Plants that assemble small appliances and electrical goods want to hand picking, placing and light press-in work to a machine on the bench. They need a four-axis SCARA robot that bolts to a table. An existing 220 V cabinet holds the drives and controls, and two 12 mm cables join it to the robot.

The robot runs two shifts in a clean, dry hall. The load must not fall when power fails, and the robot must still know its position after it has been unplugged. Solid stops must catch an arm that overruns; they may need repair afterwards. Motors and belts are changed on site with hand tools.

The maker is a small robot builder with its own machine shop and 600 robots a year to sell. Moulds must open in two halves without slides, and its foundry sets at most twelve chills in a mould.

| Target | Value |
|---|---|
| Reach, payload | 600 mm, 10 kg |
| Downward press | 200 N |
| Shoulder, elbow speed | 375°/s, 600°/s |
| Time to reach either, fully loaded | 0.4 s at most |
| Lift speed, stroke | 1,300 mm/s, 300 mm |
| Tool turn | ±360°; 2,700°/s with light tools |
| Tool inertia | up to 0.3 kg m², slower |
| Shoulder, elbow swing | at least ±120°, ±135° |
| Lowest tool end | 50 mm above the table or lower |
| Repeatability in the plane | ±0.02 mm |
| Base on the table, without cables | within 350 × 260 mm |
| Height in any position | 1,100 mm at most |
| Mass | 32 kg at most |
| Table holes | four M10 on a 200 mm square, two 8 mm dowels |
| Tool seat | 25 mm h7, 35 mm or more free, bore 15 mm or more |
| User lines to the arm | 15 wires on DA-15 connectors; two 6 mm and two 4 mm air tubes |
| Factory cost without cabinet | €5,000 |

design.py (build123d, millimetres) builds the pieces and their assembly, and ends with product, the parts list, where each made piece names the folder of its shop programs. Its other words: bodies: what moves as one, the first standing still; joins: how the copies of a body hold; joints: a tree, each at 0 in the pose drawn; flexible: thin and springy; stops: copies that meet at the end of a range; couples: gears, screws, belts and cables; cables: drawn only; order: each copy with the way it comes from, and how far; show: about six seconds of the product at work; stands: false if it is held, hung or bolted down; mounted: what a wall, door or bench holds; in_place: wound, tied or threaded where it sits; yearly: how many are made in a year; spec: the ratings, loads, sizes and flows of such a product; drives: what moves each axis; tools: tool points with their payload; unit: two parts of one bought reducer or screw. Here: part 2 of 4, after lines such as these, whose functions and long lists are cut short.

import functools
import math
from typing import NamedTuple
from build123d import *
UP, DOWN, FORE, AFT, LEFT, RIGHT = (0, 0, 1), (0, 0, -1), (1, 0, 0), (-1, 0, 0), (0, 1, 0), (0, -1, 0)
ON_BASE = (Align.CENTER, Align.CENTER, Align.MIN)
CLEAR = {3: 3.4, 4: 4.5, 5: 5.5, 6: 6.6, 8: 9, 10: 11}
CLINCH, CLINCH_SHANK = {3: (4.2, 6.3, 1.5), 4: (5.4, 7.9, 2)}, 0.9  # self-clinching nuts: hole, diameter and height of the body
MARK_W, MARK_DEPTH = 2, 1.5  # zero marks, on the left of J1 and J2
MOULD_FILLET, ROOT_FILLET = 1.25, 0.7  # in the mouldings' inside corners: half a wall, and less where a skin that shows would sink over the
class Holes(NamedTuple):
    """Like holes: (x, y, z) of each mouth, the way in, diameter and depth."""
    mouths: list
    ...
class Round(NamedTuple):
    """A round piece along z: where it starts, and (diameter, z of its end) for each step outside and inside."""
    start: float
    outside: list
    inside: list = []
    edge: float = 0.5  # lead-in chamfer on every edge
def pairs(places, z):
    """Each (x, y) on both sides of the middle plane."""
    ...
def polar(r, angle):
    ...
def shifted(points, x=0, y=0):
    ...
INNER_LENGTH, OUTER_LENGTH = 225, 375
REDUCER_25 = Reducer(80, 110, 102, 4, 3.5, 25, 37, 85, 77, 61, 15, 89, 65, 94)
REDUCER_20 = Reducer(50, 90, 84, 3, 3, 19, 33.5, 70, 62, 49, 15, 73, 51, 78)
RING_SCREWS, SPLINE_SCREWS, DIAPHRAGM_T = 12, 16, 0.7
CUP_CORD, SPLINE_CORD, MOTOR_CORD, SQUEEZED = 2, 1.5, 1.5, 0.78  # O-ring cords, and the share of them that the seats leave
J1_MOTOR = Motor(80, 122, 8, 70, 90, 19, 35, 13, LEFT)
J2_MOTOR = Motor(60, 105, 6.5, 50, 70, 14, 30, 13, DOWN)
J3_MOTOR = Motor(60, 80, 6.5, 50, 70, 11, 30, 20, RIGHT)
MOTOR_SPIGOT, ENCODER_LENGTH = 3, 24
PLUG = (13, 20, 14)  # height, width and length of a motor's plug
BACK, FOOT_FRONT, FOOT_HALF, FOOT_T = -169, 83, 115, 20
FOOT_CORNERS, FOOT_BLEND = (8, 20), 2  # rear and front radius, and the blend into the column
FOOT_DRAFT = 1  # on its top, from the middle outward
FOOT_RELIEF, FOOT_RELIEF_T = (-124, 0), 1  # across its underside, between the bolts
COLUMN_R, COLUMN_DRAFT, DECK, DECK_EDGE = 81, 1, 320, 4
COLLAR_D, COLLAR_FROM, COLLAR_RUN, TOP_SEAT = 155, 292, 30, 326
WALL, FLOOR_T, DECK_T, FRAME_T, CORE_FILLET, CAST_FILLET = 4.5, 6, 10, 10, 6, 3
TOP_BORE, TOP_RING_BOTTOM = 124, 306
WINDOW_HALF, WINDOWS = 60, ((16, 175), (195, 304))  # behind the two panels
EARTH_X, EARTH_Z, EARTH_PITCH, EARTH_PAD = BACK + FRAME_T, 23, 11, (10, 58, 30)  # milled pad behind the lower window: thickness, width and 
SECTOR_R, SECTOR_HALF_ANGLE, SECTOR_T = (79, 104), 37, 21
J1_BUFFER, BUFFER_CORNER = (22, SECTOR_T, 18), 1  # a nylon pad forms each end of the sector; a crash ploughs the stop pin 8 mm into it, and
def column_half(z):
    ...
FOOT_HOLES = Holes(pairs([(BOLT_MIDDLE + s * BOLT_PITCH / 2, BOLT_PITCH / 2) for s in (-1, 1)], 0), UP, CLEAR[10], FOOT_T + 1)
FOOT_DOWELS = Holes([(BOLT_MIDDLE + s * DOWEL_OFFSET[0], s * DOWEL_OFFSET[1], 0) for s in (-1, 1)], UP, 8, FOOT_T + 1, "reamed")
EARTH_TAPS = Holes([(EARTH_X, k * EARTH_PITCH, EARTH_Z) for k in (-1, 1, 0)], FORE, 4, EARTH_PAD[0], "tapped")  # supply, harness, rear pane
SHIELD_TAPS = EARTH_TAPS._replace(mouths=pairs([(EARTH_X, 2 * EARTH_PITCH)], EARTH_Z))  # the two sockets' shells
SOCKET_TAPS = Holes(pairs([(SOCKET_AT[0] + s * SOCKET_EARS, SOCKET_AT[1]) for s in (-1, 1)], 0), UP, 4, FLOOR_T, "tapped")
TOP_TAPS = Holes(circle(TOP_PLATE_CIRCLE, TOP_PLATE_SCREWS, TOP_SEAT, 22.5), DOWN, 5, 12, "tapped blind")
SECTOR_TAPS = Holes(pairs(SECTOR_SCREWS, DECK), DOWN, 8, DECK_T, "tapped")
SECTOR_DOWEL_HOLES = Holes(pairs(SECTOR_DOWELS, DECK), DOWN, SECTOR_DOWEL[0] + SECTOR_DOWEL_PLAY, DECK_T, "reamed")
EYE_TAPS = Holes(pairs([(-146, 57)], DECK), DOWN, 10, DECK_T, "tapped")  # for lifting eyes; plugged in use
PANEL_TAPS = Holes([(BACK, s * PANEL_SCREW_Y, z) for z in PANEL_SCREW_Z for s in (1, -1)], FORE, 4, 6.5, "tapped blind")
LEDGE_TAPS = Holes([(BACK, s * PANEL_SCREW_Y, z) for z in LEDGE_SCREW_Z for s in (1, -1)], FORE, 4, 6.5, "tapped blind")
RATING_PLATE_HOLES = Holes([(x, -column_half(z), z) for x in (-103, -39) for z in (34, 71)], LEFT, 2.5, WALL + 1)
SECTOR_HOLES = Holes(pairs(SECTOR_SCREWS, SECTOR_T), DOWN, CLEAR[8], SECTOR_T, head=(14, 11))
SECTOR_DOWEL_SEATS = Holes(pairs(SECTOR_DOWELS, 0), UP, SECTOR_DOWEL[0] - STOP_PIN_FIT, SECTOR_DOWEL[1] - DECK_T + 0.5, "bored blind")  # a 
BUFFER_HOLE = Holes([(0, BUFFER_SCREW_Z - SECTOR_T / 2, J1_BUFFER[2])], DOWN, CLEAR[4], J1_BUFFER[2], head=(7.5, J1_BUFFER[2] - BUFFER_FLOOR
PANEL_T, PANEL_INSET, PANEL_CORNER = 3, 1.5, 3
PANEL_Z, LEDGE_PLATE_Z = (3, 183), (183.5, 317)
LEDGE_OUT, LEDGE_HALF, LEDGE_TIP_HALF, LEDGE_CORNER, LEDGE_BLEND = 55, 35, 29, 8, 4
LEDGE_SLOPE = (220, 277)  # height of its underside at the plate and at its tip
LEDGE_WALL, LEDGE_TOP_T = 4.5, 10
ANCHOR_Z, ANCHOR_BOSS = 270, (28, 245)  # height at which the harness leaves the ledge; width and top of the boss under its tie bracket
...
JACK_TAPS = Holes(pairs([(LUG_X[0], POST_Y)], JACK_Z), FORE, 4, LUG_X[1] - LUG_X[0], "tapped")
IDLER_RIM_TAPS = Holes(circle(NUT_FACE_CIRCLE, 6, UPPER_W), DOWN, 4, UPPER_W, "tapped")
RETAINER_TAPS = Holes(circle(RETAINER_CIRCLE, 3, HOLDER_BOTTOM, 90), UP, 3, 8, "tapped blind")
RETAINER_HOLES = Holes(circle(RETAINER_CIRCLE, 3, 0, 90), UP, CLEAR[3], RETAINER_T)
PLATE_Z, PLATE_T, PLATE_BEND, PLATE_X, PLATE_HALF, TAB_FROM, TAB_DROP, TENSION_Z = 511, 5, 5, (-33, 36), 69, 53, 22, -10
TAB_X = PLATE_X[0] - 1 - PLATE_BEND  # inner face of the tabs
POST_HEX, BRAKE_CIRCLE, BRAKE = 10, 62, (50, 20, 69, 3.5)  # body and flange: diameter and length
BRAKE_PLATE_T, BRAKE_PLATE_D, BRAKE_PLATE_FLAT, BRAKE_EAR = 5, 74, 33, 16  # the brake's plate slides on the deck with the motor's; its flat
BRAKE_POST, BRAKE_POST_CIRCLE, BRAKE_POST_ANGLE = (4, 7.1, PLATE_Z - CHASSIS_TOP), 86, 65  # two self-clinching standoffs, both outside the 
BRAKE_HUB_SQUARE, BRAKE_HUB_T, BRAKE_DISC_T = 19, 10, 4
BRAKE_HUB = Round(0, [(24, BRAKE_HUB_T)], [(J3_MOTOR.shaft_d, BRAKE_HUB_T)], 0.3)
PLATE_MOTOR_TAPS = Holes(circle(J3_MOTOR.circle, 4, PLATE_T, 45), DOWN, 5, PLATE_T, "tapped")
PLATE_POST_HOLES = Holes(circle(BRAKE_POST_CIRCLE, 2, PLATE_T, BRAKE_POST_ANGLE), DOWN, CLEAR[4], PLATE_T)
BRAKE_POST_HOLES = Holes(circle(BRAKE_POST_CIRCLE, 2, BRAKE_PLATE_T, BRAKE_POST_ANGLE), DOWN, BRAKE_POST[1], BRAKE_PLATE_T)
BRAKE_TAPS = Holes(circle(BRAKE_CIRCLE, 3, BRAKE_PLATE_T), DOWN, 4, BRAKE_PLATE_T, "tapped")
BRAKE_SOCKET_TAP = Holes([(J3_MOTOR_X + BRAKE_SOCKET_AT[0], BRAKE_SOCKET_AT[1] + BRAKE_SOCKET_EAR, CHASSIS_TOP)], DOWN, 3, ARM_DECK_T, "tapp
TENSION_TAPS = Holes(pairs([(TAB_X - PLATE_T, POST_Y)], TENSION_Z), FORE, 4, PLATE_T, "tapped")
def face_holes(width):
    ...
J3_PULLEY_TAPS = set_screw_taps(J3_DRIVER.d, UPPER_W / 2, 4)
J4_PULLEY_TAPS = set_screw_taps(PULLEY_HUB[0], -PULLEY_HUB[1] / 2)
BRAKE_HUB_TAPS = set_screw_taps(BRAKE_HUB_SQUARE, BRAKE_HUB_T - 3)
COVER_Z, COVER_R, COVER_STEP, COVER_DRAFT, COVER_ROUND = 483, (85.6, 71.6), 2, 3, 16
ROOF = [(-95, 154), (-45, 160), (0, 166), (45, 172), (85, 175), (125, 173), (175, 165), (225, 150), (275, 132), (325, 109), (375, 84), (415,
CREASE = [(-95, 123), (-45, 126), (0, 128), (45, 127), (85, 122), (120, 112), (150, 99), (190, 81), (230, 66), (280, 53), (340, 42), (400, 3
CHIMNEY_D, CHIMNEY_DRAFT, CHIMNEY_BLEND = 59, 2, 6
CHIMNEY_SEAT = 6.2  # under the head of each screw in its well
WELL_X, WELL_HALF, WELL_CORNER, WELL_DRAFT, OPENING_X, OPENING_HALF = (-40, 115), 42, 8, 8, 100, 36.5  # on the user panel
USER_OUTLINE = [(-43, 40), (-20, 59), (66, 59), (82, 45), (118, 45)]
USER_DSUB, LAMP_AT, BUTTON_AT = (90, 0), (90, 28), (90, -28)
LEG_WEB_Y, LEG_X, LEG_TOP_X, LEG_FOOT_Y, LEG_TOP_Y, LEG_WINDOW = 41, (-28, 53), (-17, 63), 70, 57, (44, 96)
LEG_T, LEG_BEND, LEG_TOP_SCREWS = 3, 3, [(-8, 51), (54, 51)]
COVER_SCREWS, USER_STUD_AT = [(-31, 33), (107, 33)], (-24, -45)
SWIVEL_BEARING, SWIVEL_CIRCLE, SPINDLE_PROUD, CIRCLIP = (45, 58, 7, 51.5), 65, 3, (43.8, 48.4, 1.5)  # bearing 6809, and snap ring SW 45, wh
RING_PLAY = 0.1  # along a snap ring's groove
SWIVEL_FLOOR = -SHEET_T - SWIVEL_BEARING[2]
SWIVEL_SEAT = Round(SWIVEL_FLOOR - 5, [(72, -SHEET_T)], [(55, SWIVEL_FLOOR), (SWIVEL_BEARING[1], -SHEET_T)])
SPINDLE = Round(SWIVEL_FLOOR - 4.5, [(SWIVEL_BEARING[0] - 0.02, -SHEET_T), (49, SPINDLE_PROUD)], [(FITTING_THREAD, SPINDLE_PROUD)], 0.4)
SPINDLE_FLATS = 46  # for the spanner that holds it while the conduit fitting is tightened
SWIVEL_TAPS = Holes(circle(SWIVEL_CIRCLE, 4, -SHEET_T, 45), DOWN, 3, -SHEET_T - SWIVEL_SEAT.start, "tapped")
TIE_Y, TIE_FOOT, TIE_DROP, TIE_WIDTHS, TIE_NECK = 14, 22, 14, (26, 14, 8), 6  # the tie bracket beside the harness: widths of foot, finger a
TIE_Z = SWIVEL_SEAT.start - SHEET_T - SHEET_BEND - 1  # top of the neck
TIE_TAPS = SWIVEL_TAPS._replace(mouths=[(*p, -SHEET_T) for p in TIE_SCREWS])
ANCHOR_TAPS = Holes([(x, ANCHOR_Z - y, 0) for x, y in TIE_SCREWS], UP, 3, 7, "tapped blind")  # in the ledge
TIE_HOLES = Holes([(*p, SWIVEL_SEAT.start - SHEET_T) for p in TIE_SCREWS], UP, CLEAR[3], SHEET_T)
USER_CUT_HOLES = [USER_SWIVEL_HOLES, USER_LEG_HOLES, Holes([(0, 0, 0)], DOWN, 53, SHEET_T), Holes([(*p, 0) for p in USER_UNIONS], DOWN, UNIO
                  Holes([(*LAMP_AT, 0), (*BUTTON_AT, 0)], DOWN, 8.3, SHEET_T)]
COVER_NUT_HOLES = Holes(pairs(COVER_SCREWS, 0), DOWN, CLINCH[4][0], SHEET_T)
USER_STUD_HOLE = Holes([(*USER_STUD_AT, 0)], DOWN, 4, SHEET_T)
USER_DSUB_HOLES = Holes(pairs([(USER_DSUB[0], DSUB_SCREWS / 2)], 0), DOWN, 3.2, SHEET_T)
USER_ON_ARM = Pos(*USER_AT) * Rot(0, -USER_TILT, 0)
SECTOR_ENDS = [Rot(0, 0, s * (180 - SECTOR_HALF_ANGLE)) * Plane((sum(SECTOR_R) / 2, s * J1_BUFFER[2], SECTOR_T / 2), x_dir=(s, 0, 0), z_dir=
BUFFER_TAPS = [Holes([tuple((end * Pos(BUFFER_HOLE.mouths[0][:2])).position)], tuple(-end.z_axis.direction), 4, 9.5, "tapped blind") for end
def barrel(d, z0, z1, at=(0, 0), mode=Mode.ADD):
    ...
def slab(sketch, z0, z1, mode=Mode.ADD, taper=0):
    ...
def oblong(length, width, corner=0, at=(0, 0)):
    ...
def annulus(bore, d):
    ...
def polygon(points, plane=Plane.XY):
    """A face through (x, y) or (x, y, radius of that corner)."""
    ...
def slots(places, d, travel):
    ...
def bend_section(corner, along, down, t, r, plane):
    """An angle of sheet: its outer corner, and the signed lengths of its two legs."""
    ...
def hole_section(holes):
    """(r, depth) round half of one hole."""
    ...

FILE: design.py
def drill(*patterns):
    for holes in patterns:
        with BuildPart(mode=Mode.PRIVATE) as tool:
            revolve(polygon(hole_section(holes), Plane.XZ), Axis.Z)
        add([Plane(p, z_dir=holes.way).location * tool.part for p in holes.mouths], mode=Mode.SUBTRACT)


def contour(piece, inside=False):
    """(r, z) along one side of a round piece, upward, with its chamfers; a third number is the radius of a blend that ends there."""
    rows, sign, points, z = piece.inside if inside else piece.outside, -1 if inside else 1, [], piece.start
    for k, (d, top, *blend) in enumerate(rows):
        low = sign * (d - rows[k - 1][0]) / 2 if k else math.inf
        high = sign * (d - rows[k + 1][0]) / 2 if k + 1 < len(rows) else math.inf if top == piece.outside[-1][1] else -1
        c0, c1 = (min(piece.edge, 0.6 * step) if step > 0.1 else 0 for step in (low, high))
        points += [(d / 2 - sign * c0, z), (d / 2, z + c0)] if c0 else [(d / 2, z)]
        points += [(d / 2, top - blend[0]), (d / 2 + blend[0], top, blend[0])] if blend else [(d / 2, top - c1), (d / 2 - sign * c1, top)] if c1 else [(d / 2, top)]
        z = top
    return points


def turn(piece, mode=Mode.ADD):
    outside, inside, top = contour(piece), contour(piece, True), piece.outside[-1][1]
    floor = inside[-1][1] if inside else piece.start
    points = outside + ([(0, top), (0, floor)] if floor < top else []) + inside[::-1]
    with BuildSketch(Plane.XZ) as section:
        with BuildLine():
            for a, b in zip(points, points[1:] + points[:1]):
                RadiusArc(a[:2], b[:2], b[2]) if len(b) > 2 else Line(a[:2], b[:2])
        make_face()
    revolve(section.sketch, Axis.Z, mode=mode)


def round_piece(piece, *patterns):
    with BuildPart() as part:
        turn(piece)
        drill(*patterns)
    return part.part


def ball_track(d, z, size, mode):
    """The ring that a row of balls or crossed rollers sweeps."""
    revolve(polygon([(d / 2 - size, z), (d / 2, z - size), (d / 2 + size, z), (d / 2, z + size)], Plane.XZ), Axis.Z, mode=mode)


def tooth_outline(pulley):
    groove, r, step = GROOVES[pulley.pitch], pulley.d / 2, 360 / pulley.teeth
    at_radius = lambda sketch, radius: sketch.vertices().filter_by(lambda v: v.X > 0 and abs(math.hypot(v.X, v.Y) - radius) < 0.001)
    with BuildSketch(mode=Mode.PRIVATE) as gap:
        for side, mode in ((1, Mode.ADD), (-1, Mode.INTERSECT)):
            with Locations((r + groove.cord_height, side * groove.width / 2)):
                Circle(groove.flank, mode=mode)
        with Locations(Rot(0, 0, 180)):
            Circle(r - groove.depth, mode=Mode.SUBTRACT)
        fillet(at_radius(gap, r - groove.depth), groove.root)
    with BuildSketch(mode=Mode.PRIVATE) as notched:
        Circle(r)
        add(gap.sketch, mode=Mode.SUBTRACT)
        fillet(at_radius(notched, r), groove.tip)
    notch = notched.edges().filter_by(lambda e: e.length < pulley.pitch)
    half = math.degrees(math.asin(notch.vertices().sort_by(Axis.Y)[-1].Y / r))
    land = CenterArc((0, 0), r, half, step - 2 * half, mode=Mode.PRIVATE)
    with BuildSketch() as sketch:
        make_face([Rot(0, 0, (k + 0.5) * step) * edge for k in range(pulley.teeth) for edge in (*notch, land.edge())])
    return sketch.sketch


def cut_teeth(pulley, z0, z1):
    slab(oblong(2 * pulley.d, 2 * pulley.d) - tooth_outline(pulley), z0, z1, Mode.SUBTRACT)


def keyway(bore):
    """DIN 6885, for a 4 mm key, along +x."""
    top = bore / 2 + KEYWAY_DEPTH
    return oblong(top, KEY[1], at=(top / 2, 0))


def zero_mark(x, y0, y1):
    with BuildSketch() as sketch:
        with Locations((x, (y0 + y1) / 2)):
            SlotCenterToCenter(y1 - y0, MARK_W, rotation=90)
    return sketch.sketch


def mark_span(d):
    """For a zero mark in the edge of a round of this diameter."""
    return d / 2 - MARK_DEPTH + MARK_W / 2, d / 2 + 2 * MARK_W


def two_circles(rear, nose, apart):
    """Two circles and their tangents: the plan of the outer arm, and of a belt."""
    s = (rear - nose) / apart
    c = math.sqrt(1 - s * s)
    with BuildSketch() as sketch:
        with BuildLine():
            ThreePointArc((rear * s, rear * c), (-rear, 0), (rear * s, -rear * c))
            Line((rear * s, -rear * c), (apart + nose * s, -nose * c))
            ThreePointArc((apart + nose * s, -nose * c), (apart + nose, 0), (apart + nose * s, nose * c))
            Line((apart + nose * s, nose * c), (rear * s, rear * c))
        make_face()
    return sketch.sketch


# ================================================================ pedestal
def column(inset, z0, z1, back):
    """The tapered column with its round front, from the plane x = back."""
    with BuildPart() as part:
        r = column_half(z0) - inset
        slab(Pos(2 * BACK, 0) * two_circles(r, r, -2 * BACK), z0, z1, taper=COLUMN_DRAFT)
        split(bisect_by=Plane.YZ.offset(back), keep=Keep.TOP)
    return part.part


def foot_plan(stock=0):
    rear, front = (r + stock for r in FOOT_CORNERS)
    x0, x1, y = BACK - stock, FOOT_FRONT + stock, FOOT_HALF + stock / 2
    return polygon([(x0, -y, rear), (x1, -y, front), (x1, y, front), (x0, y, rear)])


def foot_top(y):
    return FOOT_T + (FOOT_HALF - abs(y)) * math.tan(math.radians(FOOT_DRAFT))


def collar(top):
    return polygon([(0, COLLAR_FROM - COLLAR_RUN), (column_half(DECK), COLLAR_FROM - COLLAR_RUN), (COLLAR_D / 2, COLLAR_FROM), (COLLAR_D / 2, top), (0, top)], Plane.XZ)


def rear_window(low, high):
    return oblong(2 * WINDOW_HALF, high - low, 8, (0, (low + high) / 2))


def pedestal_room(stock=0):
    """With stock on the earth pad, as it is cast."""
    with BuildPart() as room:
        add(column(WALL, FLOOR_T, DECK - DECK_T, BACK + FRAME_T))
        fillet(room.edges().group_by(Axis.Z)[0].filter_by(lambda e: e.center().X > BACK + FRAME_T + 1), CORE_FILLET)
        fillet(room.edges().group_by(Axis.Z)[-1].filter_by(lambda e: e.center().X > BACK + FRAME_T + 1), CORE_FILLET)
        fillet(room.faces().sort_by(Axis.X)[0].edges(), CAST_FILLET)
        barrel(COLLAR_D - 1, TOP_RING_BOTTOM, DECK, mode=Mode.SUBTRACT)
        for span in WINDOWS:
            extrude(Plane.YZ.offset(BACK - 10) * rear_window(*span), FRAME_T + 11)
        thick, width, top = EARTH_PAD
        extrude(Plane.YZ.offset(EARTH_X - stock) * oblong(width, 2 * top, 4), thick + stock, mode=Mode.SUBTRACT)
    return room.part


def pedestal_outside(stock=0):
    """With stock at the rear, the top, and round and under the foot, as it is cast."""
    back, wide = BACK - stock, FOOT_HALF + stock + 1
    with BuildPart() as part:
        add(column(0, 0, DECK, back))
        fillet(part.edges().group_by(Axis.Z)[-1].filter_by(lambda e: e.center().X > back + 1), DECK_EDGE)
        revolve(collar(TOP_SEAT + stock), Axis.Z)
        with BuildPart():
            slab(foot_plan(stock), -stock, 2 * FOOT_T)
            section = polygon([(-wide, -stock), (wide, -stock), (wide, foot_top(wide)), (0, foot_top(0)), (-wide, foot_top(wide))], Plane.YZ.offset(back))
            extrude(section, FOOT_FRONT + stock - back, dir=FORE, mode=Mode.INTERSECT)
        at_foot = part.edges().filter_by(lambda e: FOOT_T < e.center().Z < FOOT_T + 3 and abs(e.center().Y) < COLUMN_R and back + 1 < e.center().X < COLUMN_R - 1)
        fillet(at_foot.filter_by(lambda e: e.length > COLUMN_R), FOOT_BLEND)
    return part.part


def make_pedestal():
    with BuildPart() as part:
        add(pedestal_outside())
        add(pedestal_room(), mode=Mode.SUBTRACT)
        turn(Round(TOP_RING_BOTTOM - 1, [(TOP_BORE, TOP_SEAT + 1)]), Mode.SUBTRACT)
        with Locations((0, 0, TOP_SEAT - 0.5)):
            Cone(TOP_BORE / 2, TOP_BORE / 2 + 1, 1, align=ON_BASE, mode=Mode.SUBTRACT)
        slab(oblong(FOOT_RELIEF[1] - FOOT_RELIEF[0], 3 * FOOT_HALF, at=(sum(FOOT_RELIEF) / 2, 0)), 0, FOOT_RELIEF_T, Mode.SUBTRACT)
        drill(FOOT_HOLES, FOOT_DOWELS, EARTH_TAPS, SOCKET_TAPS, SHIELD_TAPS, TOP_TAPS, SECTOR_TAPS, SECTOR_DOWEL_HOLES, EYE_TAPS, PANEL_TAPS, LEDGE_TAPS)
        drill(RATING_PLATE_HOLES._replace(mouths=shifted(RATING_PLATE_HOLES.mouths, y=-0.5)))
    return part.part


def sector_plan():
    with BuildSketch() as sketch:
        with BuildLine():
            arcs = [CenterArc((0, 0), r, 180 - SECTOR_HALF_ANGLE, 2 * SECTOR_HALF_ANGLE) for r in SECTOR_R]
            for end in (0, 1):
                Line(arcs[0] @ end, arcs[1] @ end)
        make_face()
        for end in SECTOR_ENDS:
            with Locations(Pos(*tuple(end.position)[:2]) * Rot(0, 0, math.degrees(math.atan2(end.z_axis.direction.Y, end.z_axis.direction.X)))):
                Rectangle(2 * J1_BUFFER[2], 2 * J1_BUFFER[0], align=(Align.MIN, Align.CENTER), mode=Mode.SUBTRACT)
        fillet(sketch.vertices(), 1)
    return sketch.sketch


def make_stop_sector():
    with BuildPart() as part:
        slab(sector_plan(), 0, SECTOR_T)
        drill(SECTOR_HOLES, SECTOR_DOWEL_SEATS, *BUFFER_TAPS)
    return part.part


def make_j1_buffer():
    length, width, t = J1_BUFFER
    with BuildPart() as part:
        slab(oblong(length, width, BUFFER_CORNER), 0, t)
        drill(BUFFER_HOLE)
    return part.part


def panel_outline(low, high):
    return polygon([(s * (column_half(z) - PANEL_INSET), z, PANEL_CORNER) for s, z in ((-1, low), (1, low), (1, high), (-1, high))])


def connector_panel_blank():
    with BuildSketch() as sketch:
        add(panel_outline(*PANEL_Z))
        add(oblong(*GLAND_WINDOW, 10, (0, GLAND_Z)), mode=Mode.SUBTRACT)
        add(oblong(*DSUB_CUTOUT[::-1], 2, REAR_DSUB), mode=Mode.SUBTRACT)
    return sketch.sketch


def make_connector_panel():
    with BuildPart() as part:
        slab(connector_panel_blank(), 0, PANEL_T)
        drill(PANEL_HOLES, UNION_HOLES, EARTH_GLAND_HOLE, GLAND_NUT_HOLES, REAR_STUD_HOLE, REAR_DSUB_TAPS, BRACKET_TAPS)
    return part.part


def gland_plate_blank():
    return oblong(*GLAND_PLATE, 4, (0, GLAND_Z))


def make_gland_plate():
    with BuildPart() as part:
        slab(gland_plate_blank(), 0, GLAND_PLATE_T)
        drill(GLAND_PLATE_HOLES, GLAND_TAPS)
    return part.part


def ledge_block(wall, top, draft=0):
    """The hood under the conduit, or with a wall the room in it; its top leans by the draft."""
    out, lean = LEDGE_OUT - wall, (LEDGE_HALF - LEDGE_TIP_HALF) / (LEDGE_OUT - PANEL_T)
    slope = (LEDGE_SLOPE[1] - LEDGE_SLOPE[0]) / (LEDGE_OUT - PANEL_T)
    half = lambda z: LEDGE_HALF - wall - lean * (z - PANEL_T)
    under = lambda z: LEDGE_SLOPE[0] + wall * math.hypot(1, slope) + slope * (z - PANEL_T)
    root = -3 if wall else PANEL_T - 1
    side = [(half(root), root)] if wall else [(LEDGE_HALF + 6, root), (LEDGE_HALF + 6, PANEL_T), (LEDGE_HALF, PANEL_T, LEDGE_BLEND)]
    side += [(half(out), out, LEDGE_CORNER - wall)]
    with BuildPart() as part:
        extrude(polygon(side + [(-p[0], *p[1:]) for p in side[::-1]], Plane.XZ), 2 * DECK, dir=LEFT)
        rise = (out + 1 - root) * math.tan(math.radians(draft))
        extrude(polygon([(under(root), root), (top + rise, root), (top, out + 1), (under(out + 1), out + 1)], Plane.YZ.offset(-50)), 100, dir=FORE, mode=Mode.INTERSECT)
    return part.part


def ledge_room():
    with BuildPart() as room:
        add(ledge_block(LEDGE_WALL, DECK - LEDGE_TOP_T - 1, draft=2))
        top, slope = room.faces().sort_by(Axis.Y)[-1], room.faces().sort_by(lambda f: f.normal_at().Y)[0]
        fillet((top.edges() + slope.edges()).filter_by(lambda e: e.center().Z > 0), 2.5)
        width, top = ANCHOR_BOSS
        slab(oblong(width, 2 * (top - LEDGE_SLOPE[0] + 5), 5, (0, LEDGE_SLOPE[0] - 5)), -4, CONDUIT_OUT, Mode.SUBTRACT, taper=-2)
    return room.part


def ledge_plate():
    with BuildSketch() as sketch:
        add(panel_outline(*LEDGE_PLATE_Z))
        add(polygon([(s * (LEDGE_HALF + 6 + run), z) for s, run, z in ((1, 12, DECK - 6), (1, 0, DECK), (-1, 0, DECK), (-1, 12, DECK - 6))]))
        fillet(sketch.vertices().filter_by(lambda v: abs(v.Y - LEDGE_PLATE_Z[1]) < 0.01 and abs(v.X) < 2 * LEDGE_HALF), 8)
    return sketch.sketch


def make_conduit_ledge():
    with BuildPart() as part:
        slab(ledge_plate(), 0, PANEL_T)
        add(ledge_block(0, DECK))
        add(ledge_room(), mode=Mode.SUBTRACT)
        drill(LEDGE_HOLES, FITTING_TAP, ANCHOR_TAPS)
    return part.part


def make_battery_bracket():
    with BuildPart() as part:
        section = bend_section((0, 0), BRACKET_WEB, -BRACKET_FOOT, SHEET_T, SHEET_BEND, Plane.XZ.offset(-BRACKET_Z[0]))
        extrude(section, BRACKET_Z[1] - BRACKET_Z[0], dir=LEFT)
        drill(BRACKET_HOLES, HOLDER_NUT_HOLES, STANDOFF_HOLES)
    return part.part


def make_battery_board():
    with BuildPart() as part:
        slab(oblong(*BOARD), 0, BOARD_T)
        drill(BOARD_HOLES)
    return part.part


# ================================================================ J1 and J2
def cut_motor_groove(gear, motor):
    middle = motor_seal_circle(motor)
    slab(annulus(middle - MOTOR_GROOVE_W, middle + MOTOR_GROOVE_W), -gear.floor, SQUEEZED * MOTOR_CORD - gear.floor, Mode.SUBTRACT)


def make_top_plate():
    top = TOP_PLATE.outside[-1][1]
    with BuildPart() as part:
        add(round_piece(TOP_PLATE, TOP_PLATE_HOLES, ring_taps(REDUCER_25), motor_taps(REDUCER_25, J1_MOTOR)))
        cut_motor_groove(REDUCER_25, J1_MOTOR)
        slab(zero_mark(0, *PLATE_MARK_Y), top - MARK_DEPTH, top, Mode.SUBTRACT)
    return part.part


def make_j2_motor_flange():
    with BuildPart() as part:
        add(round_piece(J2_FLANGE, J2_FLANGE_HOLES, ring_taps(REDUCER_20), motor_taps(REDUCER_20, J2_MOTOR)))
        cut_motor_groove(REDUCER_20, J2_MOTOR)
    return part.part


def make_j1_neck():
    with BuildPart() as part:
        add(round_piece(J1_NECK, neck_holes(REDUCER_25), neck_dowel_hole(REDUCER_25)))
        slab(zero_mark(0, *mark_span(NECK_D)), 0, NECK_T, Mode.SUBTRACT)
    return part.part


def make_j2_neck():
    return round_piece(J2_NECK, neck_holes(REDUCER_20), neck_dowel_hole(REDUCER_20))


def make_j1_arm_cup():
    return round_piece(arm_cup(REDUCER_25), arm_cup_holes(REDUCER_25), arm_cup_dowel_hole(REDUCER_25))


def make_j2_arm_cup():
    return round_piece(arm_cup(REDUCER_20), arm_cup_holes(REDUCER_20), arm_cup_dowel_hole(REDUCER_20))


def make_generator_washer():
    return round_piece(WASHER, WASHER_HOLES)


# ================================================================ inner arm
def arm_outline(wall=0, floor=0, corner=ARM_CORNER):
    """The beam's section, about its middle: flat above and below, crowned at the sides."""
    half, high = ARM_HALF - wall, ARM_H / 2 - floor
    edge = half - ARM_CROWN * (2 * high / ARM_H) ** 2
    with BuildSketch() as sketch:
        with BuildLine():
            for s in (1, -1):
                ThreePointArc((s * edge, -s * high), (s * half, 0), (s * edge, s * high))
                Line((s * edge, s * high), (-s * edge, s * high))
        make_face()
        fillet(sketch.vertices(), corner)
    return sketch.sketch


def arm_hollow():
    return arm_outline(ARM_WALL, ARM_FLOOR, ARM_FILLET)

def lid_recess(x=0):
    return oblong(LID + 0.6, LID + 0.6, LID_CORNER + 0.3, (x, 0))


def make_inner_arm():
    with BuildPart() as part:
        end = Plane((ARM_ENDS[0], 0, ARM_H / 2), x_dir=LEFT, z_dir=FORE)
        extrude(end * arm_outline(), ARM_ENDS[1] - ARM_ENDS[0], dir=FORE)
        extrude(end * arm_hollow(), ARM_ENDS[1] - ARM_ENDS[0], dir=FORE, mode=Mode.SUBTRACT)
        slab(lid_recess(), ARM_H - LID_T, ARM_H, Mode.SUBTRACT)
        slab(lid_recess(INNER_LENGTH), 0, LID_T, Mode.SUBTRACT)
        barrel(REDUCER_25.access, ARM_H / 2, ARM_H, mode=Mode.SUBTRACT)
        barrel(REDUCER_20.access, 0, ARM_H / 2, (INNER_LENGTH, 0), Mode.SUBTRACT)
        barrel(ARM_PILOT, 0, ARM_H / 2, mode=Mode.SUBTRACT)
        barrel(ARM_PILOT, ARM_H / 2, ARM_H, (INNER_LENGTH, 0), Mode.SUBTRACT)
        mouths = part.edges().filter_by(GeomType.CIRCLE).filter_by(lambda e: abs(e.radius - ARM_PILOT / 2) < 0.01).sort_by(Axis.Z)
        chamfer([mouths[0], mouths[-1]], 0.5)
        drafted(REDUCER_25.access, ARM_H - LID_T - 0.5, ARM_H - LID_T + 0.1, (0, 0), 45, Mode.SUBTRACT)
        drafted(REDUCER_20.access, LID_T + 0.5, LID_T - 0.1, (INNER_LENGTH, 0), 45, Mode.SUBTRACT)
        slab(zero_mark(0, ARM_MARK_Y, ARM_HALF), 0, MARK_DEPTH, Mode.SUBTRACT)
        slab(zero_mark(INNER_LENGTH, ARM_MARK_Y, ARM_HALF), ARM_H - MARK_DEPTH, ARM_H, Mode.SUBTRACT)
        drill(ARM_J1_HOLES, ARM_J2_HOLES, ARM_J1_DOWEL, ARM_J2_DOWEL, TOP_LID_TAPS, BOTTOM_LID_TAPS, STOP_PIN_HOLE, J1_RANGE_TAPS, BLOCK_TAP, BLOCK_PIN_SEAT, *CAP_TAPS)
    return part.part


def cap_body(wall):
    """The bulged cap, or with a wall the room in it; z = 0 lies on the beam's end."""
    with BuildPart() as part:
        slab(arm_outline(wall, wall), 0, 25, taper=1.5)
        centre = CAP_RIM - math.sqrt(CAP_BULGE_R ** 2 - ARM_HALF ** 2)
        with Locations((0, 0, centre)):
            Cylinder(CAP_BULGE_R - wall, 2 * ARM_H, rotation=(90, 0, 0), mode=Mode.INTERSECT)
    return part.part


def cap_notch(d, sx, sy):
    with BuildSketch() as sketch:
        with Locations((sx * CAP_SCREWS[0], sy * (CAP_SCREWS[1] + 10))):
            SlotCenterToCenter(20, d, rotation=90)
    return sketch.sketch


def cap_outside():
    with BuildPart() as part:
        add(cap_body(0))
        fillet(part.faces().sort_by(Axis.Z)[-1].edges(), 1.5)
        for sx in (-1, 1):
            for sy in (-1, 1):
                slab(cap_notch(CAP_NOTCH, sx, sy), CAP_SEAT, 25, Mode.SUBTRACT, taper=-1)
                barrel(CLEAR[4], 0, CAP_SEAT, (sx * CAP_SCREWS[0], sy * CAP_SCREWS[1]), Mode.SUBTRACT)
    return part.part


def cap_room():
    with BuildPart() as part:
        add(cap_body(CAP_WALL))
        for sx in (-1, 1):
            for sy in (-1, 1):
                corner = oblong(30, 30, 6, (sx * (CAP_SCREWS[0] + 8.5), sy * (CAP_SCREWS[1] + 8.5)))
                slab(corner, 0, 25, Mode.SUBTRACT, taper=-1.5)
        upright = part.edges().filter_by(lambda e: e.center().Z > 1 and e.bounding_box().min.Z < 0.01)
        at_walls = upright.filter_by(lambda e: abs(e.center().X) > CAP_SCREWS[0] + 1 or abs(e.center().Y) > CAP_SCREWS[1] + 1)
        fillet(at_walls, ROOT_FILLET)
        fillet(part.faces().sort_by(Axis.Z)[-1].edges(), ROOT_FILLET)
    return part.part


def make_end_cap():
    with BuildPart() as part:
        add(cap_outside())
        add(cap_room(), mode=Mode.SUBTRACT)
    return part.part


def lid_blank():
    return oblong(LID, LID, LID_CORNER)


def make_access_lid():
    with BuildPart() as part:
        slab(lid_blank(), 0, LID_T)
        drill(LID_HOLES)
    return part.part


def block_plan():
    """Its two faces lie where the rib's flanks stop; behind them its corners are cut at 45 degrees."""
    near, far = (Vector(along, STOP_RIB[1]).rotate(Axis.Z, J2_STOP) for along in BLOCK_FACE)
    side = [(near.X, near.Y), (far.X, far.Y), (BLOCK_REAR, far.Y + BLOCK_REAR - far.X)]
    return polygon([(x, y, BLOCK_CORNER) for x, y in side] + [(x, -y, BLOCK_CORNER) for x, y in side[::-1]])


def make_stop_block():
    with BuildPart() as part:
        slab(block_plan(), 0, BLOCK_T)
        drill(BLOCK_HOLE, BLOCK_PIN_HOLE)
    return part.part


# ================================================================ chassis
def tub(wall, top):
    """The chassis' shell, or with a wall the room in it."""
    bottom = CHASSIS_BOTTOM + wall
    inset = wall + (CHASSIS_TOP - bottom) * math.tan(math.radians(CHASSIS_DRAFT))
    with BuildPart() as part:
        slab(two_circles(CHASSIS_R[0] - inset, CHASSIS_R[1] - inset, OUTER_LENGTH), bottom, top, taper=-CHASSIS_DRAFT)
        fillet(part.faces().sort_by(Axis.Z)[0].edges(), CHASSIS_ROUND - wall)
    return part.part


def drafted(d, z0, z1, at, draft, mode=Mode.ADD):
    """A cone of diameter d at z0 that widens toward z1."""
    wide = d / 2 + abs(z1 - z0) * math.tan(math.radians(draft))
    with Locations((*at, min(z0, z1))):
        Cone(*((d / 2, wide) if z1 > z0 else (wide, d / 2)), abs(z1 - z0), align=ON_BASE, mode=mode)


def chassis_outside(stock=0):
    """With stock, as it is cast."""
    low, inside = BOSS_BOTTOM - stock, CHASSIS_BOTTOM + 20
    with BuildPart() as part:
        add(tub(0, CHASSIS_TOP + stock))
        for x, d in ((0, ELBOW_BOSS_D), (OUTER_LENGTH, NOSE_BOSS_D)):
            r, flare = d / 2, BOSS_BLEND
            section = polygon([(0, low), (r - stock / 30, low), (r + 0.2, CHASSIS_BOTTOM - 2, flare), (r + 1.5 * flare, CHASSIS_BOTTOM + 2 * flare), (r + 1.5 * flare, inside), (0, inside)], Plane.XZ)
            revolve(Pos(x, 0) * section, Axis((x, 0, 0), UP))
        slab(oblong(STOP_RIB[0] - stock / 15, 2 * STOP_RIB[1] - stock / 15, RIB_CORNER, (STOP_RIB[0] / 2, 0)), low, inside, taper=-2)
        fillet(part.edges(Select.NEW).filter_by(lambda e: e.center().Z > low + 1), RIB_BLEND)
        for x, y, length, width in PADS:
            for side in {y, -y}:
                slab(oblong(length, width, 5, (x, side)), PAD_BOTTOM, inside, taper=-2)
    return part.part


def chassis_pillars():
    """(x, y) of each pillar's round end, its radius, and the angle at which it runs into the wall. Those of the nut housing stand in far enough to be bored."""
    side = lambda places, r: [(x, y, r, math.copysign(90, y)) for x, y, _ in places]
    earth = [(x, y, DECK_PILLAR_R, math.degrees(math.atan2(y, x))) for x, y, _ in CHASSIS_EARTH_TAPS.mouths]
    nose = [(OUTER_LENGTH + polar(HOUSING_PILLAR_CIRCLE / 2, a)[0], polar(HOUSING_PILLAR_CIRCLE / 2, a)[1], PILLAR_R, a) for angle in HOUSING_ANGLES for a in (angle, -angle)]
    return side(pairs(DECK_SCREWS, 0), DECK_PILLAR_R) + side(LEG_TAPS.mouths, PILLAR_R) + earth + nose


def pillar(r, run, top):
    """Stands on the tub's floor and widens toward it; from its round end it runs this far along x."""
    with BuildPart() as part:
        slab(slots([(run / 2, 0)], 2 * r, run), top, CHASSIS_BOTTOM, taper=-CHASSIS_DRAFT)
    return part.part


def chassis_room(stock=0):
    """Open upward, with draft on every wall and pillar."""
    top, floor = CHASSIS_TOP + 5, CHASSIS_BOTTOM + CHASSIS_WALL
    with BuildSketch() as plan:
        add(oblong(CHASSIS_WALL, 3 * CHASSIS_R[0], at=(BULKHEAD_X + CHASSIS_WALL / 2, 0)))
        with Locations(*pairs([BULKHEAD_SCREW], 0)):
            Circle(DECK_PILLAR_R)
        fillet(plan.vertices().filter_by_position(Axis.Y, -POST_Y, POST_Y).filter_by(lambda v: v.X < BULKHEAD_SCREW[0]), 2 * CAST_FILLET)
    with BuildPart() as bulkhead:
        slab(plan.sketch, top, CHASSIS_BOTTOM, taper=-1)
    with BuildPart() as room:
        add(tub(CHASSIS_WALL, top))
        add([bulkhead.part, *(Pos(x, y) * Rot(0, 0, angle) * pillar(r, 25, top) for x, y, r, angle in chassis_pillars())], mode=Mode.SUBTRACT)
        fillet(room.edges(Select.NEW).filter_by(lambda e: e.center().Z < top - 1), CAST_FILLET)
        for x, d, seat in ((0, ELBOW_RING_D - 0.6, J2_SEAT), (OUTER_LENGTH, NOSE_RING_D, SPLINE_SEAT)):
            r = d / 2 - stock / 30
            side = [(r, seat + stock), (r + (seat + stock - floor) / 30, floor, CAST_FILLET), (r + 5, floor), (r + 5, floor - 1)]
            revolve(Pos(x, 0) * polygon([(0, floor - 1), (0, seat + stock), *side], Plane.XZ), Axis((x, 0, 0), UP), mode=Mode.SUBTRACT)
        for web in [oblong(RING_WEB, 2 * POST_Y, 2, (x, 0)) for x in LEG_SCREW_X] + [oblong(BULKHEAD_X + 2, 2 * BULKHEAD_SCREW[1], 2, (BULKHEAD_X / 2 + 1, 0))]:
            slab(web, RING_WEB_TOP, floor - 1, Mode.SUBTRACT, taper=-CHASSIS_DRAFT)
        for x, y, _ in J2_RANGE_TAPS.mouths:
            r, rear = RANGE_BOSS[0] / 2, BULKHEAD_X + 2
            slab(polygon([(rear, y - r), (x + r, y - r, r - 1), (x + r, y + r, r - 1), (rear, y + r)]), RANGE_BOSS[1], floor - 1, Mode.SUBTRACT, taper=-CHASSIS_DRAFT)
    return room.part


def elbow_relief(bottom):
    with BuildPart() as part:
        drafted(RELIEF_D, RELIEF_TOP, bottom, (0, 0), RELIEF_DRAFT)
        fillet(part.edges().filter_by(GeomType.CIRCLE).sort_by(Axis.Z)[-1], 4)
    return part.part


def arm_deck_plan(play=0):
    """The recess in the chassis' rim, or with play the deck."""
    side = [(x, chassis_half(x) - ARM_DECK_RIM - play, ARM_DECK_CORNER - play) for x in (ARM_DECK_X[0] + play, ARM_DECK_X[1] - play)]
    return polygon([(x, -y, r) for x, y, r in side] + side[::-1])


def make_chassis():
    with BuildPart() as part:
        add(chassis_outside())
        add([chassis_room(), elbow_relief(BOSS_BOTTOM)], mode=Mode.SUBTRACT)
        slab(arm_deck_plan(), ARM_DECK_SEAT, CHASSIS_TOP, Mode.SUBTRACT)
        barrel(ELBOW_RING_D, J2_SEAT, CHASSIS_TOP, mode=Mode.SUBTRACT)
        barrel(HOUSING_PILOT, SPLINE_SEAT, CHASSIS_TOP, (OUTER_LENGTH, 0), Mode.SUBTRACT)
        drafted(HOUSING_PILOT, CHASSIS_TOP - 0.5, CHASSIS_TOP + 0.1, (OUTER_LENGTH, 0), 45, Mode.SUBTRACT)
        slab(zero_mark(0, *mark_span(ELBOW_BOSS_D)), BOSS_BOTTOM, BOSS_BOTTOM + CHASSIS_MARK_DEPTH, Mode.SUBTRACT)
        for x, d, seat in ((0, REDUCER_20.d, J2_SEAT), (OUTER_LENGTH, NUT_BODY, SPLINE_SEAT)):
            barrel(d, BOSS_BOTTOM, seat, (x, 0), Mode.SUBTRACT)
            drafted(d, seat - 0.5, seat + 0.1, (x, 0), 45, Mode.SUBTRACT)
        drill(LEG_TAPS, ARM_DECK_TAPS, HOUSING_TAPS, CHASSIS_EARTH_TAPS, J2_FLANGE_TAPS, SPLINE_RING_TAPS, NOSE_CAP_TAPS, J2_RANGE_TAPS, FIXTURE_HOLES, PAD_TAPS)
    return part.part


def arm_deck_blank():
    with BuildSketch() as sketch:
        add(arm_deck_plan(ARM_DECK_PLAY))
        for x, y, width in DECK_WINDOWS:
            add(slots([(x, y)], width, SLOT_TRAVEL), mode=Mode.SUBTRACT)
    return sketch.sketch


def make_arm_deck():
    with BuildPart() as part:
        slab(arm_deck_blank(), ARM_DECK_SEAT, CHASSIS_TOP)
        drill(ARM_DECK_HOLES, POST_TAPS, HOLDER_TAPS, JACK_PIN_HOLES, BRAKE_SOCKET_TAP)
    return part.part


def make_nose_cap():
    return round_piece(NOSE_CAP, NOSE_CAP_HOLES)


def make_nose_buffer():
    return ring(*NOSE_BUFFER)


def make_lift_buffer():
    return ring(*LIFT_BUFFER)


def make_stop_collar():
    with BuildPart() as part:
        turn(STOP_COLLAR)
        slab(oblong(STOP_D / 2, STOP_SLIT, at=(STOP_D / 2, 0)), 0, STOP_T, Mode.SUBTRACT)
        extrude(Plane.XZ.offset(-STOP_SEAT) * slots([(STOP_SCREW_X + 5, STOP_T / 2)], STOP_NOTCH, 10), STOP_D / 2, dir=LEFT, mode=Mode.SUBTRACT)
        drill(STOP_TAP, STOP_HOLE)
    return part.part


def make_nut_housing():
    with BuildPart() as part:
        turn(HOUSING)
        slab(oblong(80, 2 * HOUSING_WINDOW_HALF, at=(-40, 0)), HOUSING.start, HOUSING_ROOM, Mode.SUBTRACT)
        drill(HOUSING_HOLES, SCREW_RING_TAPS)
    return part.part


def make_stop_sleeve():
    return round_piece(SLEEVE, SLEEVE_HOLES, SLEEVE_TAPS)


def toothed(blank, pulley, width, *patterns, keyed=False):
    with BuildPart() as part:
        turn(blank)
        drill(*patterns)
        if keyed:
            slab(keyway(blank.inside[-1][0]), blank.start, blank.outside[-1][1], Mode.SUBTRACT)
        cut_teeth(pulley, 0, width)
    return part.part


def make_j3_nut_pulley():
    return toothed(J3_NUT_PULLEY, J3_DRIVEN, UPPER_W, face_holes(UPPER_W))


def make_j4_nut_pulley():
    return toothed(J4_NUT_PULLEY, J4_DRIVEN, LOWER_W, face_holes(LOWER_W))


def make_j3_motor_pulley():
    return toothed(J3_MOTOR_PULLEY, J3_DRIVER, UPPER_W, *J3_PULLEY_TAPS, keyed=True)


def make_j4_motor_pulley():
    return toothed(J4_MOTOR_PULLEY, J4_DRIVER, UPPER_W, *J4_PULLEY_TAPS, keyed=True)


def make_idler_pulley():
    return toothed(IDLER_PULLEY, IDLER_DRIVEN, UPPER_W, IDLER_RIM_TAPS, keyed=True)


def make_idler_pinion():
    return toothed(IDLER_PINION, IDLER_DRIVER, LOWER_W, keyed=True)


def key_outline(z):
    """On the floor of the idler shaft's keyseat."""
    return Plane((IDLER_D / 2 - KEYSEAT_DEPTH, 0, z), x_dir=UP, z_dir=FORE) * slots([(0, 0)], KEY[1], KEY[0] - KEY[1])


def make_idler_shaft():
    with BuildPart() as part:
        add(round_piece(IDLER_SHAFT, *IDLER_END_TAPS))
        for z in KEY_Z:
            extrude(key_outline(z - IDLER_Z), KEY[1], dir=FORE, mode=Mode.SUBTRACT)
    return part.part


def make_inner_spacer():
    return round_piece(SPACER)


def holder_plan():
    x, y = (size / 2 for size in HOLDER_PLATE)
    side = [(x, y, 4), (LUG_X[1], y, 5.5), (LUG_X[1], LUG_Y[1], 1), (LUG_X[0], LUG_Y[1], 1), (LUG_X[0], y, 5.5), (-x, y, 2)]
    return polygon([(a, -b, r) for a, b, r in side[::-1]] + side)


def holder_slots():
    return slots(pairs(HOLDER_PLACES, 0), CLEAR[5], SLOT_TRAVEL)


def make_idler_holder():
    with BuildPart() as part:
        slab(holder_plan(), 0, HOLDER_TOP)
        slab(oblong(2 * HOLDER_PLATE[0], 2 * LUG_Y[0]), HOLDER_T, HOLDER_TOP, Mode.SUBTRACT)
        barrel(HOLDER_BOSSES[0], HOLDER_BOTTOM, 0)
        barrel(HOLDER_BOSSES[1], 0, HOLDER_TOP)
        barrel(LOWER_BEARING[0], HOLDER_BOTTOM, HOLDER_BOTTOM + LOWER_BEARING[1], mode=Mode.SUBTRACT)
        barrel(UPPER_BEARING[0], HOLDER_BOTTOM, HOLDER_TOP, mode=Mode.SUBTRACT)
        drafted(LOWER_BEARING[0], HOLDER_BOTTOM + 0.3, HOLDER_BOTTOM - 0.1, (0, 0), 45, Mode.SUBTRACT)
        drafted(UPPER_BEARING[0], HOLDER_TOP - 0.3, HOLDER_TOP + 0.1, (0, 0), 45, Mode.SUBTRACT)
        slab(holder_slots(), 0, HOLDER_T, Mode.SUBTRACT)
        drill(RETAINER_TAPS, JACK_TAPS)
    return part.part


def retainer_blank():
    return annulus(LOWER_BEARING[0] - 4, HOLDER_BOSSES[0])


def make_bearing_retainer():
    with BuildPart() as part:
        slab(retainer_blank(), 0, RETAINER_T)
        drill(RETAINER_HOLES)
    return part.part


def rim_blank(pulley):
    return annulus(NUT_SPIGOT + 0.3, 2 * round(pulley.d / 2 + RIM_RISE))


def rim(pulley):
    with BuildPart() as part:
        slab(rim_blank(pulley), 0, RIM_T)
        drill(face_holes(RIM_T))
    return part.part


def make_small_rim():
    return rim(J3_DRIVEN)


def make_large_rim():
    return rim(J4_DRIVEN)


def motor_plate_flat(tab_end):
    """The plate with its two tabs, which end at x = tab_end."""
    side = [(PLATE_X[0], TAB_FROM), (tab_end, TAB_FROM), (tab_end, PLATE_HALF), (PLATE_X[1], PLATE_HALF, 4)]
    with BuildSketch() as sketch:
        add(polygon([(p[0], -p[1], *p[2:]) for p in side] + side[::-1]))
        Circle(J3_MOTOR.pilot / 2 + 0.15, mode=Mode.SUBTRACT)
        add(slots(pairs([(x, POST_Y) for x in PLATE_POST_X], 0), CLEAR[5], SLOT_TRAVEL), mode=Mode.SUBTRACT)
    return sketch.sketch


def make_motor_plate():
    with BuildPart() as part:
        slab(motor_plate_flat(TAB_X + PLATE_BEND), 0, PLATE_T)
        for y in (TAB_FROM, -PLATE_HALF):
            tab = bend_section((TAB_X - PLATE_T, PLATE_T), 12, -TAB_DROP - PLATE_T, PLATE_T, PLATE_BEND, Plane.XZ.offset(-y))
            extrude(tab, PLATE_HALF - TAB_FROM, dir=LEFT)
        drill(PLATE_MOTOR_TAPS, PLATE_POST_HOLES, TENSION_TAPS)
    return part.part


def brake_plate_blank():
    with BuildSketch() as sketch:
        Circle(BRAKE_PLATE_D / 2)
        SlotCenterToCenter(BRAKE_POST_CIRCLE, BRAKE_EAR, rotation=BRAKE_POST_ANGLE)
        fillet(sketch.vertices().filter_by(lambda v: abs(math.hypot(v.X, v.Y) - BRAKE_PLATE_D / 2) < 0.01 and abs(v.Y) > 1), 4)
        with Locations((-BRAKE_PLATE_FLAT, 0)):
            Rectangle(BRAKE_PLATE_D, BRAKE_PLATE_D, align=(Align.MAX, Align.CENTER), mode=Mode.SUBTRACT)
        Circle(BRAKE[0] / 2 + 0.15, mode=Mode.SUBTRACT)
    return sketch.sketch


def make_brake_plate():
    with BuildPart() as part:
        slab(brake_plate_blank(), 0, BRAKE_PLATE_T)
        drill(BRAKE_TAPS, BRAKE_POST_HOLES)
    return part.part


def make_brake_hub():
    with BuildPart() as part:
        turn(BRAKE_HUB)
        slab(oblong(BRAKE_HUB_SQUARE, BRAKE_HUB_SQUARE), 0, BRAKE_HUB_T, Mode.INTERSECT)
        slab(keyway(J3_MOTOR.shaft_d), 0, BRAKE_HUB_T, Mode.SUBTRACT)
        drill(*BRAKE_HUB_TAPS)
    return part.part


# ================================================================ user panel, swivel and cover
def leg_corners():
    """(x, z) of the web's flat part: two corners at the foot's bend, two at the top bend."""
    bend = LEG_T + LEG_BEND
    top = [(USER_ON_ARM * Pos(x, 0, -SHEET_T - bend)).position for x in LEG_TOP_X[::-1]]
    return [(x, CHASSIS_TOP + bend) for x in LEG_X] + [(p.X, p.Z) for p in top]


def leg_window():
    corners = leg_corners()
    return oblong(*LEG_WINDOW, 10, (sum(LEG_X) / 2, (corners[0][1] + corners[3][1]) / 2))


def leg_holes(side):
    return Holes([(x, side * POST_Y, CHASSIS_TOP) for x in LEG_SCREW_X], UP, CLEAR[5], LEG_T)


def leg_nut_holes(side):
    way = USER_ON_ARM.z_axis.direction * -1
    return Holes([tuple((USER_ON_ARM * Pos(x, side * y, -SHEET_T)).position) for x, y in LEG_TOP_SCREWS], tuple(way), CLINCH[4][0], LEG_T)


def make_left_leg():
    bend, web = LEG_T + LEG_BEND, Plane.XZ.offset(-LEG_WEB_Y)
    with BuildPart() as part:
        extrude(polygon(leg_corners(), web), LEG_T, dir=LEFT)
        extrude(web * leg_window(), LEG_T, dir=LEFT, mode=Mode.SUBTRACT)
        foot = bend_section((LEG_WEB_Y, CHASSIS_TOP), LEG_FOOT_Y - LEG_WEB_Y, bend + 0.01, LEG_T, LEG_BEND, Plane.YZ.offset(LEG_X[0]))
        extrude(foot, LEG_X[1] - LEG_X[0], dir=FORE)
        top = bend_section((LEG_WEB_Y, -SHEET_T), LEG_TOP_Y - LEG_WEB_Y, -bend - 0.01, LEG_T, LEG_BEND, Plane.YZ.offset(LEG_TOP_X[0]))
        extrude(USER_ON_ARM * top, LEG_TOP_X[1] - LEG_TOP_X[0], dir=USER_ON_ARM.x_axis.direction)
        drill(leg_holes(1), leg_nut_holes(1))
    return part.part


def make_right_leg():
    with BuildPart() as part:
        add(mirror(make_left_leg(), Plane.XZ, mode=Mode.PRIVATE))
    return part.part


def user_panel_blank():
    with BuildSketch() as sketch:
        add(polygon([(x, -y, 4) for x, y in USER_OUTLINE] + [(x, y, 4) for x, y in USER_OUTLINE[::-1]]))
        add(oblong(*DSUB_CUTOUT[::-1], 2, USER_DSUB), mode=Mode.SUBTRACT)
    return sketch.sketch

def make_user_panel():
    with BuildPart() as part:
        slab(user_panel_blank(), -SHEET_T, 0)
        drill(*USER_CUT_HOLES, COVER_NUT_HOLES, USER_STUD_HOLE, USER_DSUB_HOLES)
    return part.part


def make_swivel_seat():
    return round_piece(SWIVEL_SEAT, SWIVEL_TAPS, TIE_TAPS)


def tie_outline(neck, end):
    """The bracket laid flat; its finger's neck starts, and its tip lies, at these y."""
    foot, finger, thin = (w / 2 for w in TIE_WIDTHS)
    side = [(foot, TIE_Y + TIE_FOOT, 2), (foot, TIE_Y + TIE_FOOT - 10), (finger, TIE_Y + TIE_FOOT - 16), (finger, neck), (thin, neck), (thin, neck - TIE_NECK), (finger, neck - TIE_NECK), (finger, end)]
    return polygon([(-p[0], *p[1:]) for p in side] + side[::-1])


def make_tie_bracket():
    top, (foot, finger, thin) = SWIVEL_SEAT.start, TIE_WIDTHS
    with BuildPart() as part:
        extrude(bend_section((TIE_Y, top), TIE_FOOT, -TIE_DROP, SHEET_T, SHEET_BEND, Plane.YZ), foot / 2, both=True)
        slab(tie_outline(0, -10), top - TIE_DROP, top, Mode.INTERSECT)
        with Locations(*[(s * finger / 2, TIE_Y, TIE_Z - TIE_NECK / 2) for s in (-1, 1)]):
            Box(finger - thin, 3 * SHEET_T, TIE_NECK, mode=Mode.SUBTRACT)
        drill(TIE_HOLES)
    return part.part


def make_swivel_spindle():
    with BuildPart() as part:
        turn(SPINDLE)
        slab(oblong(2 * SPINDLE_FLATS, SPINDLE_FLATS), SPINDLE.start, SPINDLE_PROUD, Mode.INTERSECT)
        turn(Round(SWIVEL_FLOOR - CIRCLIP[2] - RING_PLAY, [(50, SWIVEL_FLOOR)], [(CIRCLIP[0], SWIVEL_FLOOR)], 0), Mode.SUBTRACT)
    return part.part


def under(curve, drop):
    """All that lies under a side-view curve, lowered square to itself by drop."""
    line = Edge.make_spline([Vector(x, z) for x, z in curve])
    points = [line @ t + (line % t).rotate(Axis.Z, -90) * drop for t in (k / 20 for k in range(21))]
    with BuildPart() as part:
        with BuildSketch(Plane.XZ.offset(-100)):
            with BuildLine():
                Spline(*points)
                Polyline(points[-1], (points[-1].X, -10), (points[0].X, -10), points[0])
            make_face()
        extrude(amount=200)
    return part.part


def hull(inset, curve, drop):
    with BuildPart() as part:
        slab(two_circles(COVER_R[0] - inset, COVER_R[1] - inset, OUTER_LENGTH), 0, 200, taper=COVER_DRAFT)
        add(under(curve, drop), mode=Mode.INTERSECT)
    return part.part


def chimney_well(floor, top):
    """The fillet round its floor is cut back to a flat seat for each screw's head."""
    with BuildPart() as part:
        drafted(CHIMNEY_D - 2 * COVER_WALL - 0.4, floor, top, (0, 0), 1)
        fillet(part.faces().sort_by(Axis.Z)[0].edges(), ROOT_FILLET)
        for p in SLEEVE_TAPS.mouths:
            drafted(CHIMNEY_SEAT, floor, floor + 2 * ROOT_FILLET, p[:2], 3)
    return part.part


def cover_body(wall):
    """The cover's outside, or with a wall the room in it."""
    roof_edges = lambda part: part.faces().filter_by(GeomType.EXTRUSION).sort_by(SortBy.AREA)[-1].edges()
    on_panel = Pos(0, 0, -COVER_Z) * USER_ON_ARM
    with BuildPart() as skirt:
        add(hull(wall, CREASE, wall))
        chamfer(roof_edges(skirt), 0.6 * COVER_STEP)
    with BuildPart() as well:
        plan = oblong(WELL_X[1] - WELL_X[0] + 2 * wall, 2 * (WELL_HALF + wall), WELL_CORNER + wall, (sum(WELL_X) / 2, 0))
        slab(plan, COVER_WALL - wall, 30, taper=-WELL_DRAFT)
        if not wall:
            fillet(well.faces().sort_by(Axis.Z)[0].edges(), MOULD_FILLET)
    with BuildPart() as part:
        add(hull(COVER_STEP + wall, ROOF, wall))
        fillet(roof_edges(part), COVER_ROUND - wall)
        top = CHIMNEY_TOP - COVER_Z - wall
        drafted(CHIMNEY_D - 2 * wall, top, 50, (OUTER_LENGTH, 0), CHIMNEY_DRAFT)
        fillet(part.edges(Select.NEW), CHIMNEY_BLEND + wall)
        floor = CHIMNEY_TOP - CHIMNEY_WELL - COVER_Z
        if wall:
            barrel(CHIMNEY_D, floor - wall, top, (OUTER_LENGTH, 0), Mode.SUBTRACT)
            fillet(part.edges(Select.NEW), ROOT_FILLET)
        else:
            add(Pos(OUTER_LENGTH, 0) * chimney_well(floor, top), mode=Mode.SUBTRACT)
        add(skirt.part)
        add(on_panel * well.part, mode=Mode.SUBTRACT)
        if wall:
            fillet(part.edges(Select.NEW), MOULD_FILLET)
    return part.part


def cover_openings():
    """The opening over the user panel, the way for the lift's buffer, and the screw holes."""
    on_panel, floor = Pos(0, 0, -COVER_Z) * USER_ON_ARM, CHIMNEY_TOP - CHIMNEY_WELL - COVER_Z
    opening = polygon([(-OPENING_HALF, -OPENING_HALF, OPENING_HALF - 1), (OPENING_X, -OPENING_HALF, 4), (OPENING_X, OPENING_HALF, 4), (-OPENING_HALF, OPENING_HALF, OPENING_HALF - 1)])
    with BuildPart() as panel:
        slab(opening, 0, COVER_WALL, taper=-WELL_DRAFT)
        for p in pairs(COVER_SCREWS, 0):
            drafted(CLEAR[4], 0, COVER_WALL, p[:2], 5)
    with BuildPart() as chimney:
        drafted(BUFFER_ROOM, floor - COVER_WALL, floor, (0, 0), 2)
        for p in SLEEVE_TAPS.mouths:
            drafted(CLEAR[3], floor - COVER_WALL, floor, p[:2], 2)
    return [*(on_panel * panel.part).solids(), *(Pos(OUTER_LENGTH, 0) * chimney.part).solids()]


def make_cover():
    with BuildPart() as part:
        add(cover_body(0))
        add(cover_body(COVER_WALL), mode=Mode.SUBTRACT)
        add(cover_openings(), mode=Mode.SUBTRACT)
    return part.part


RUN = 0.06  # play on the diameter inside a bought unit


def make_flexspline(gear):
    """A clamped rim, a thin diaphragm and the cup."""
    with BuildPart() as part:
        turn(Round(0, [(gear.d - 0.02, gear.flange), (gear.cup_d + 1.4, gear.height - 1.5)], [(gear.cup_d, gear.height - 1.5)], 0.2))
        slab(annulus(gear.cup_d + 1.4, gear.spline_d + 1), DIAPHRAGM_T, gear.flange, Mode.SUBTRACT)
        drill(ring_holes(gear))
    return part.part


def make_outer_ring(gear):
    with BuildPart() as part:
        turn(Round(gear.flange, [(gear.d - 0.02, gear.ring_top)], [(gear.spline_d + 1, gear.ring_top)], 0.3))
        ball_track(gear.spline_d + 0.5, (gear.flange + gear.ring_top) / 2, 3.5 + RUN, Mode.SUBTRACT)
        drill(ring_holes(gear))
    return part.part


def make_inner_ring(gear):
    with BuildPart() as part:
        turn(Round(gear.flange + 1, [(gear.spline_d + 1 - RUN, gear.ring_top)], [(gear.cup_d + 5, gear.ring_top)], 0.3))
        ball_track(gear.spline_d + 0.5, (gear.flange + gear.ring_top) / 2, 3.5, Mode.ADD)
    return part.part


def make_circular_spline(gear):
    return round_piece(Round(gear.ring_top, [(gear.spline_d - 0.02, gear.height)], [(gear.cup_d + 1.6, gear.height)], 0.3), spline_taps(gear),
                       dowel_hole(gear, gear.height, DOWN, OUTPUT_DOWEL_IN + 1, 0.02))


def motor_key(motor, play=0):
    """DIN 6885, for this shaft. The key is h9 wide; with play, this is the hub's keyway, D10 wide."""
    width = 6 if motor.shaft_d > 17 else 5 if motor.shaft_d > 12 else 4
    return oblong(width, width + play, at=(motor.shaft_d / 2 - 0.5 + play, 0))


def make_wave_generator(gear, motor):
    end, top = motor.shaft_length - gear.floor, gear.height - 2.5
    with BuildPart() as part:
        turn(Round(3, [(WASHER_D, end - 2), (gear.cup_d - 6, top - 9), (gear.cup_d - 0.2, top)], [(motor.shaft_d, end), (WASHER_D + 1, top)], 0.3))
        slab(motor_key(motor, 0.04), 3, end, Mode.SUBTRACT)
        drill(generator_taps(gear, motor))
    return part.part


def motor_section(motor, inset=0):
    """Square, with its corners cut away for the flange screws."""
    with BuildSketch() as sketch:
        Rectangle(motor.side - 2 * inset, motor.side - 2 * inset)
        with PolarLocations(motor.circle / 2 + 9.5, 4, 45):
            RectangleRounded(30, 20, 4, mode=Mode.SUBTRACT)
    return sketch.sketch


def plug_middles(motor):
    """Of the power plug and the encoder plug; they are staggered where the leads run along the motor."""
    x, y = motor.side / 2 + PLUG[0] / 2, 7 if motor.lead == DOWN else 0
    return [Vector(x, y, ENCODER_LENGTH - motor.length + 12), Vector(x, -y, 10 - motor.length)]


def add_plug(motor, k):
    middle = plug_middles(motor)[k]
    with Locations(middle - Vector(1, 0, 0)):
        Box(PLUG[0] + 2, PLUG[1] - 1.2 * abs(middle.Y), PLUG[2])


def rotor_span(motor):
    return ENCODER_LENGTH + motor.brake - motor.length + 8, -motor.flange - 6


def make_motor(motor):
    low, high = rotor_span(motor)
    with BuildPart() as part:
        slab(oblong(motor.side, motor.side, 5), -motor.flange, 0)
        slab(motor_section(motor), ENCODER_LENGTH - motor.length, -motor.flange)
        turn(Round(-1, [(motor.pilot - 0.02, MOTOR_SPIGOT)]))
        add_plug(motor, 0)
        barrel(motor.side / 2 + 1, low - RUN, high + RUN, mode=Mode.SUBTRACT)
        barrel(motor.shaft_d + RUN, -motor.length, MOTOR_SPIGOT, mode=Mode.SUBTRACT)
        drill(motor_holes(motor))
    return part.part


def make_encoder(motor):
    with BuildPart() as part:
        slab(motor_section(motor, 1), -motor.length, ENCODER_LENGTH - motor.length)
        add_plug(motor, 1)
        barrel(motor.side / 2 + 6, 4 - motor.length, ENCODER_LENGTH - motor.length, mode=Mode.SUBTRACT)
    return part.part
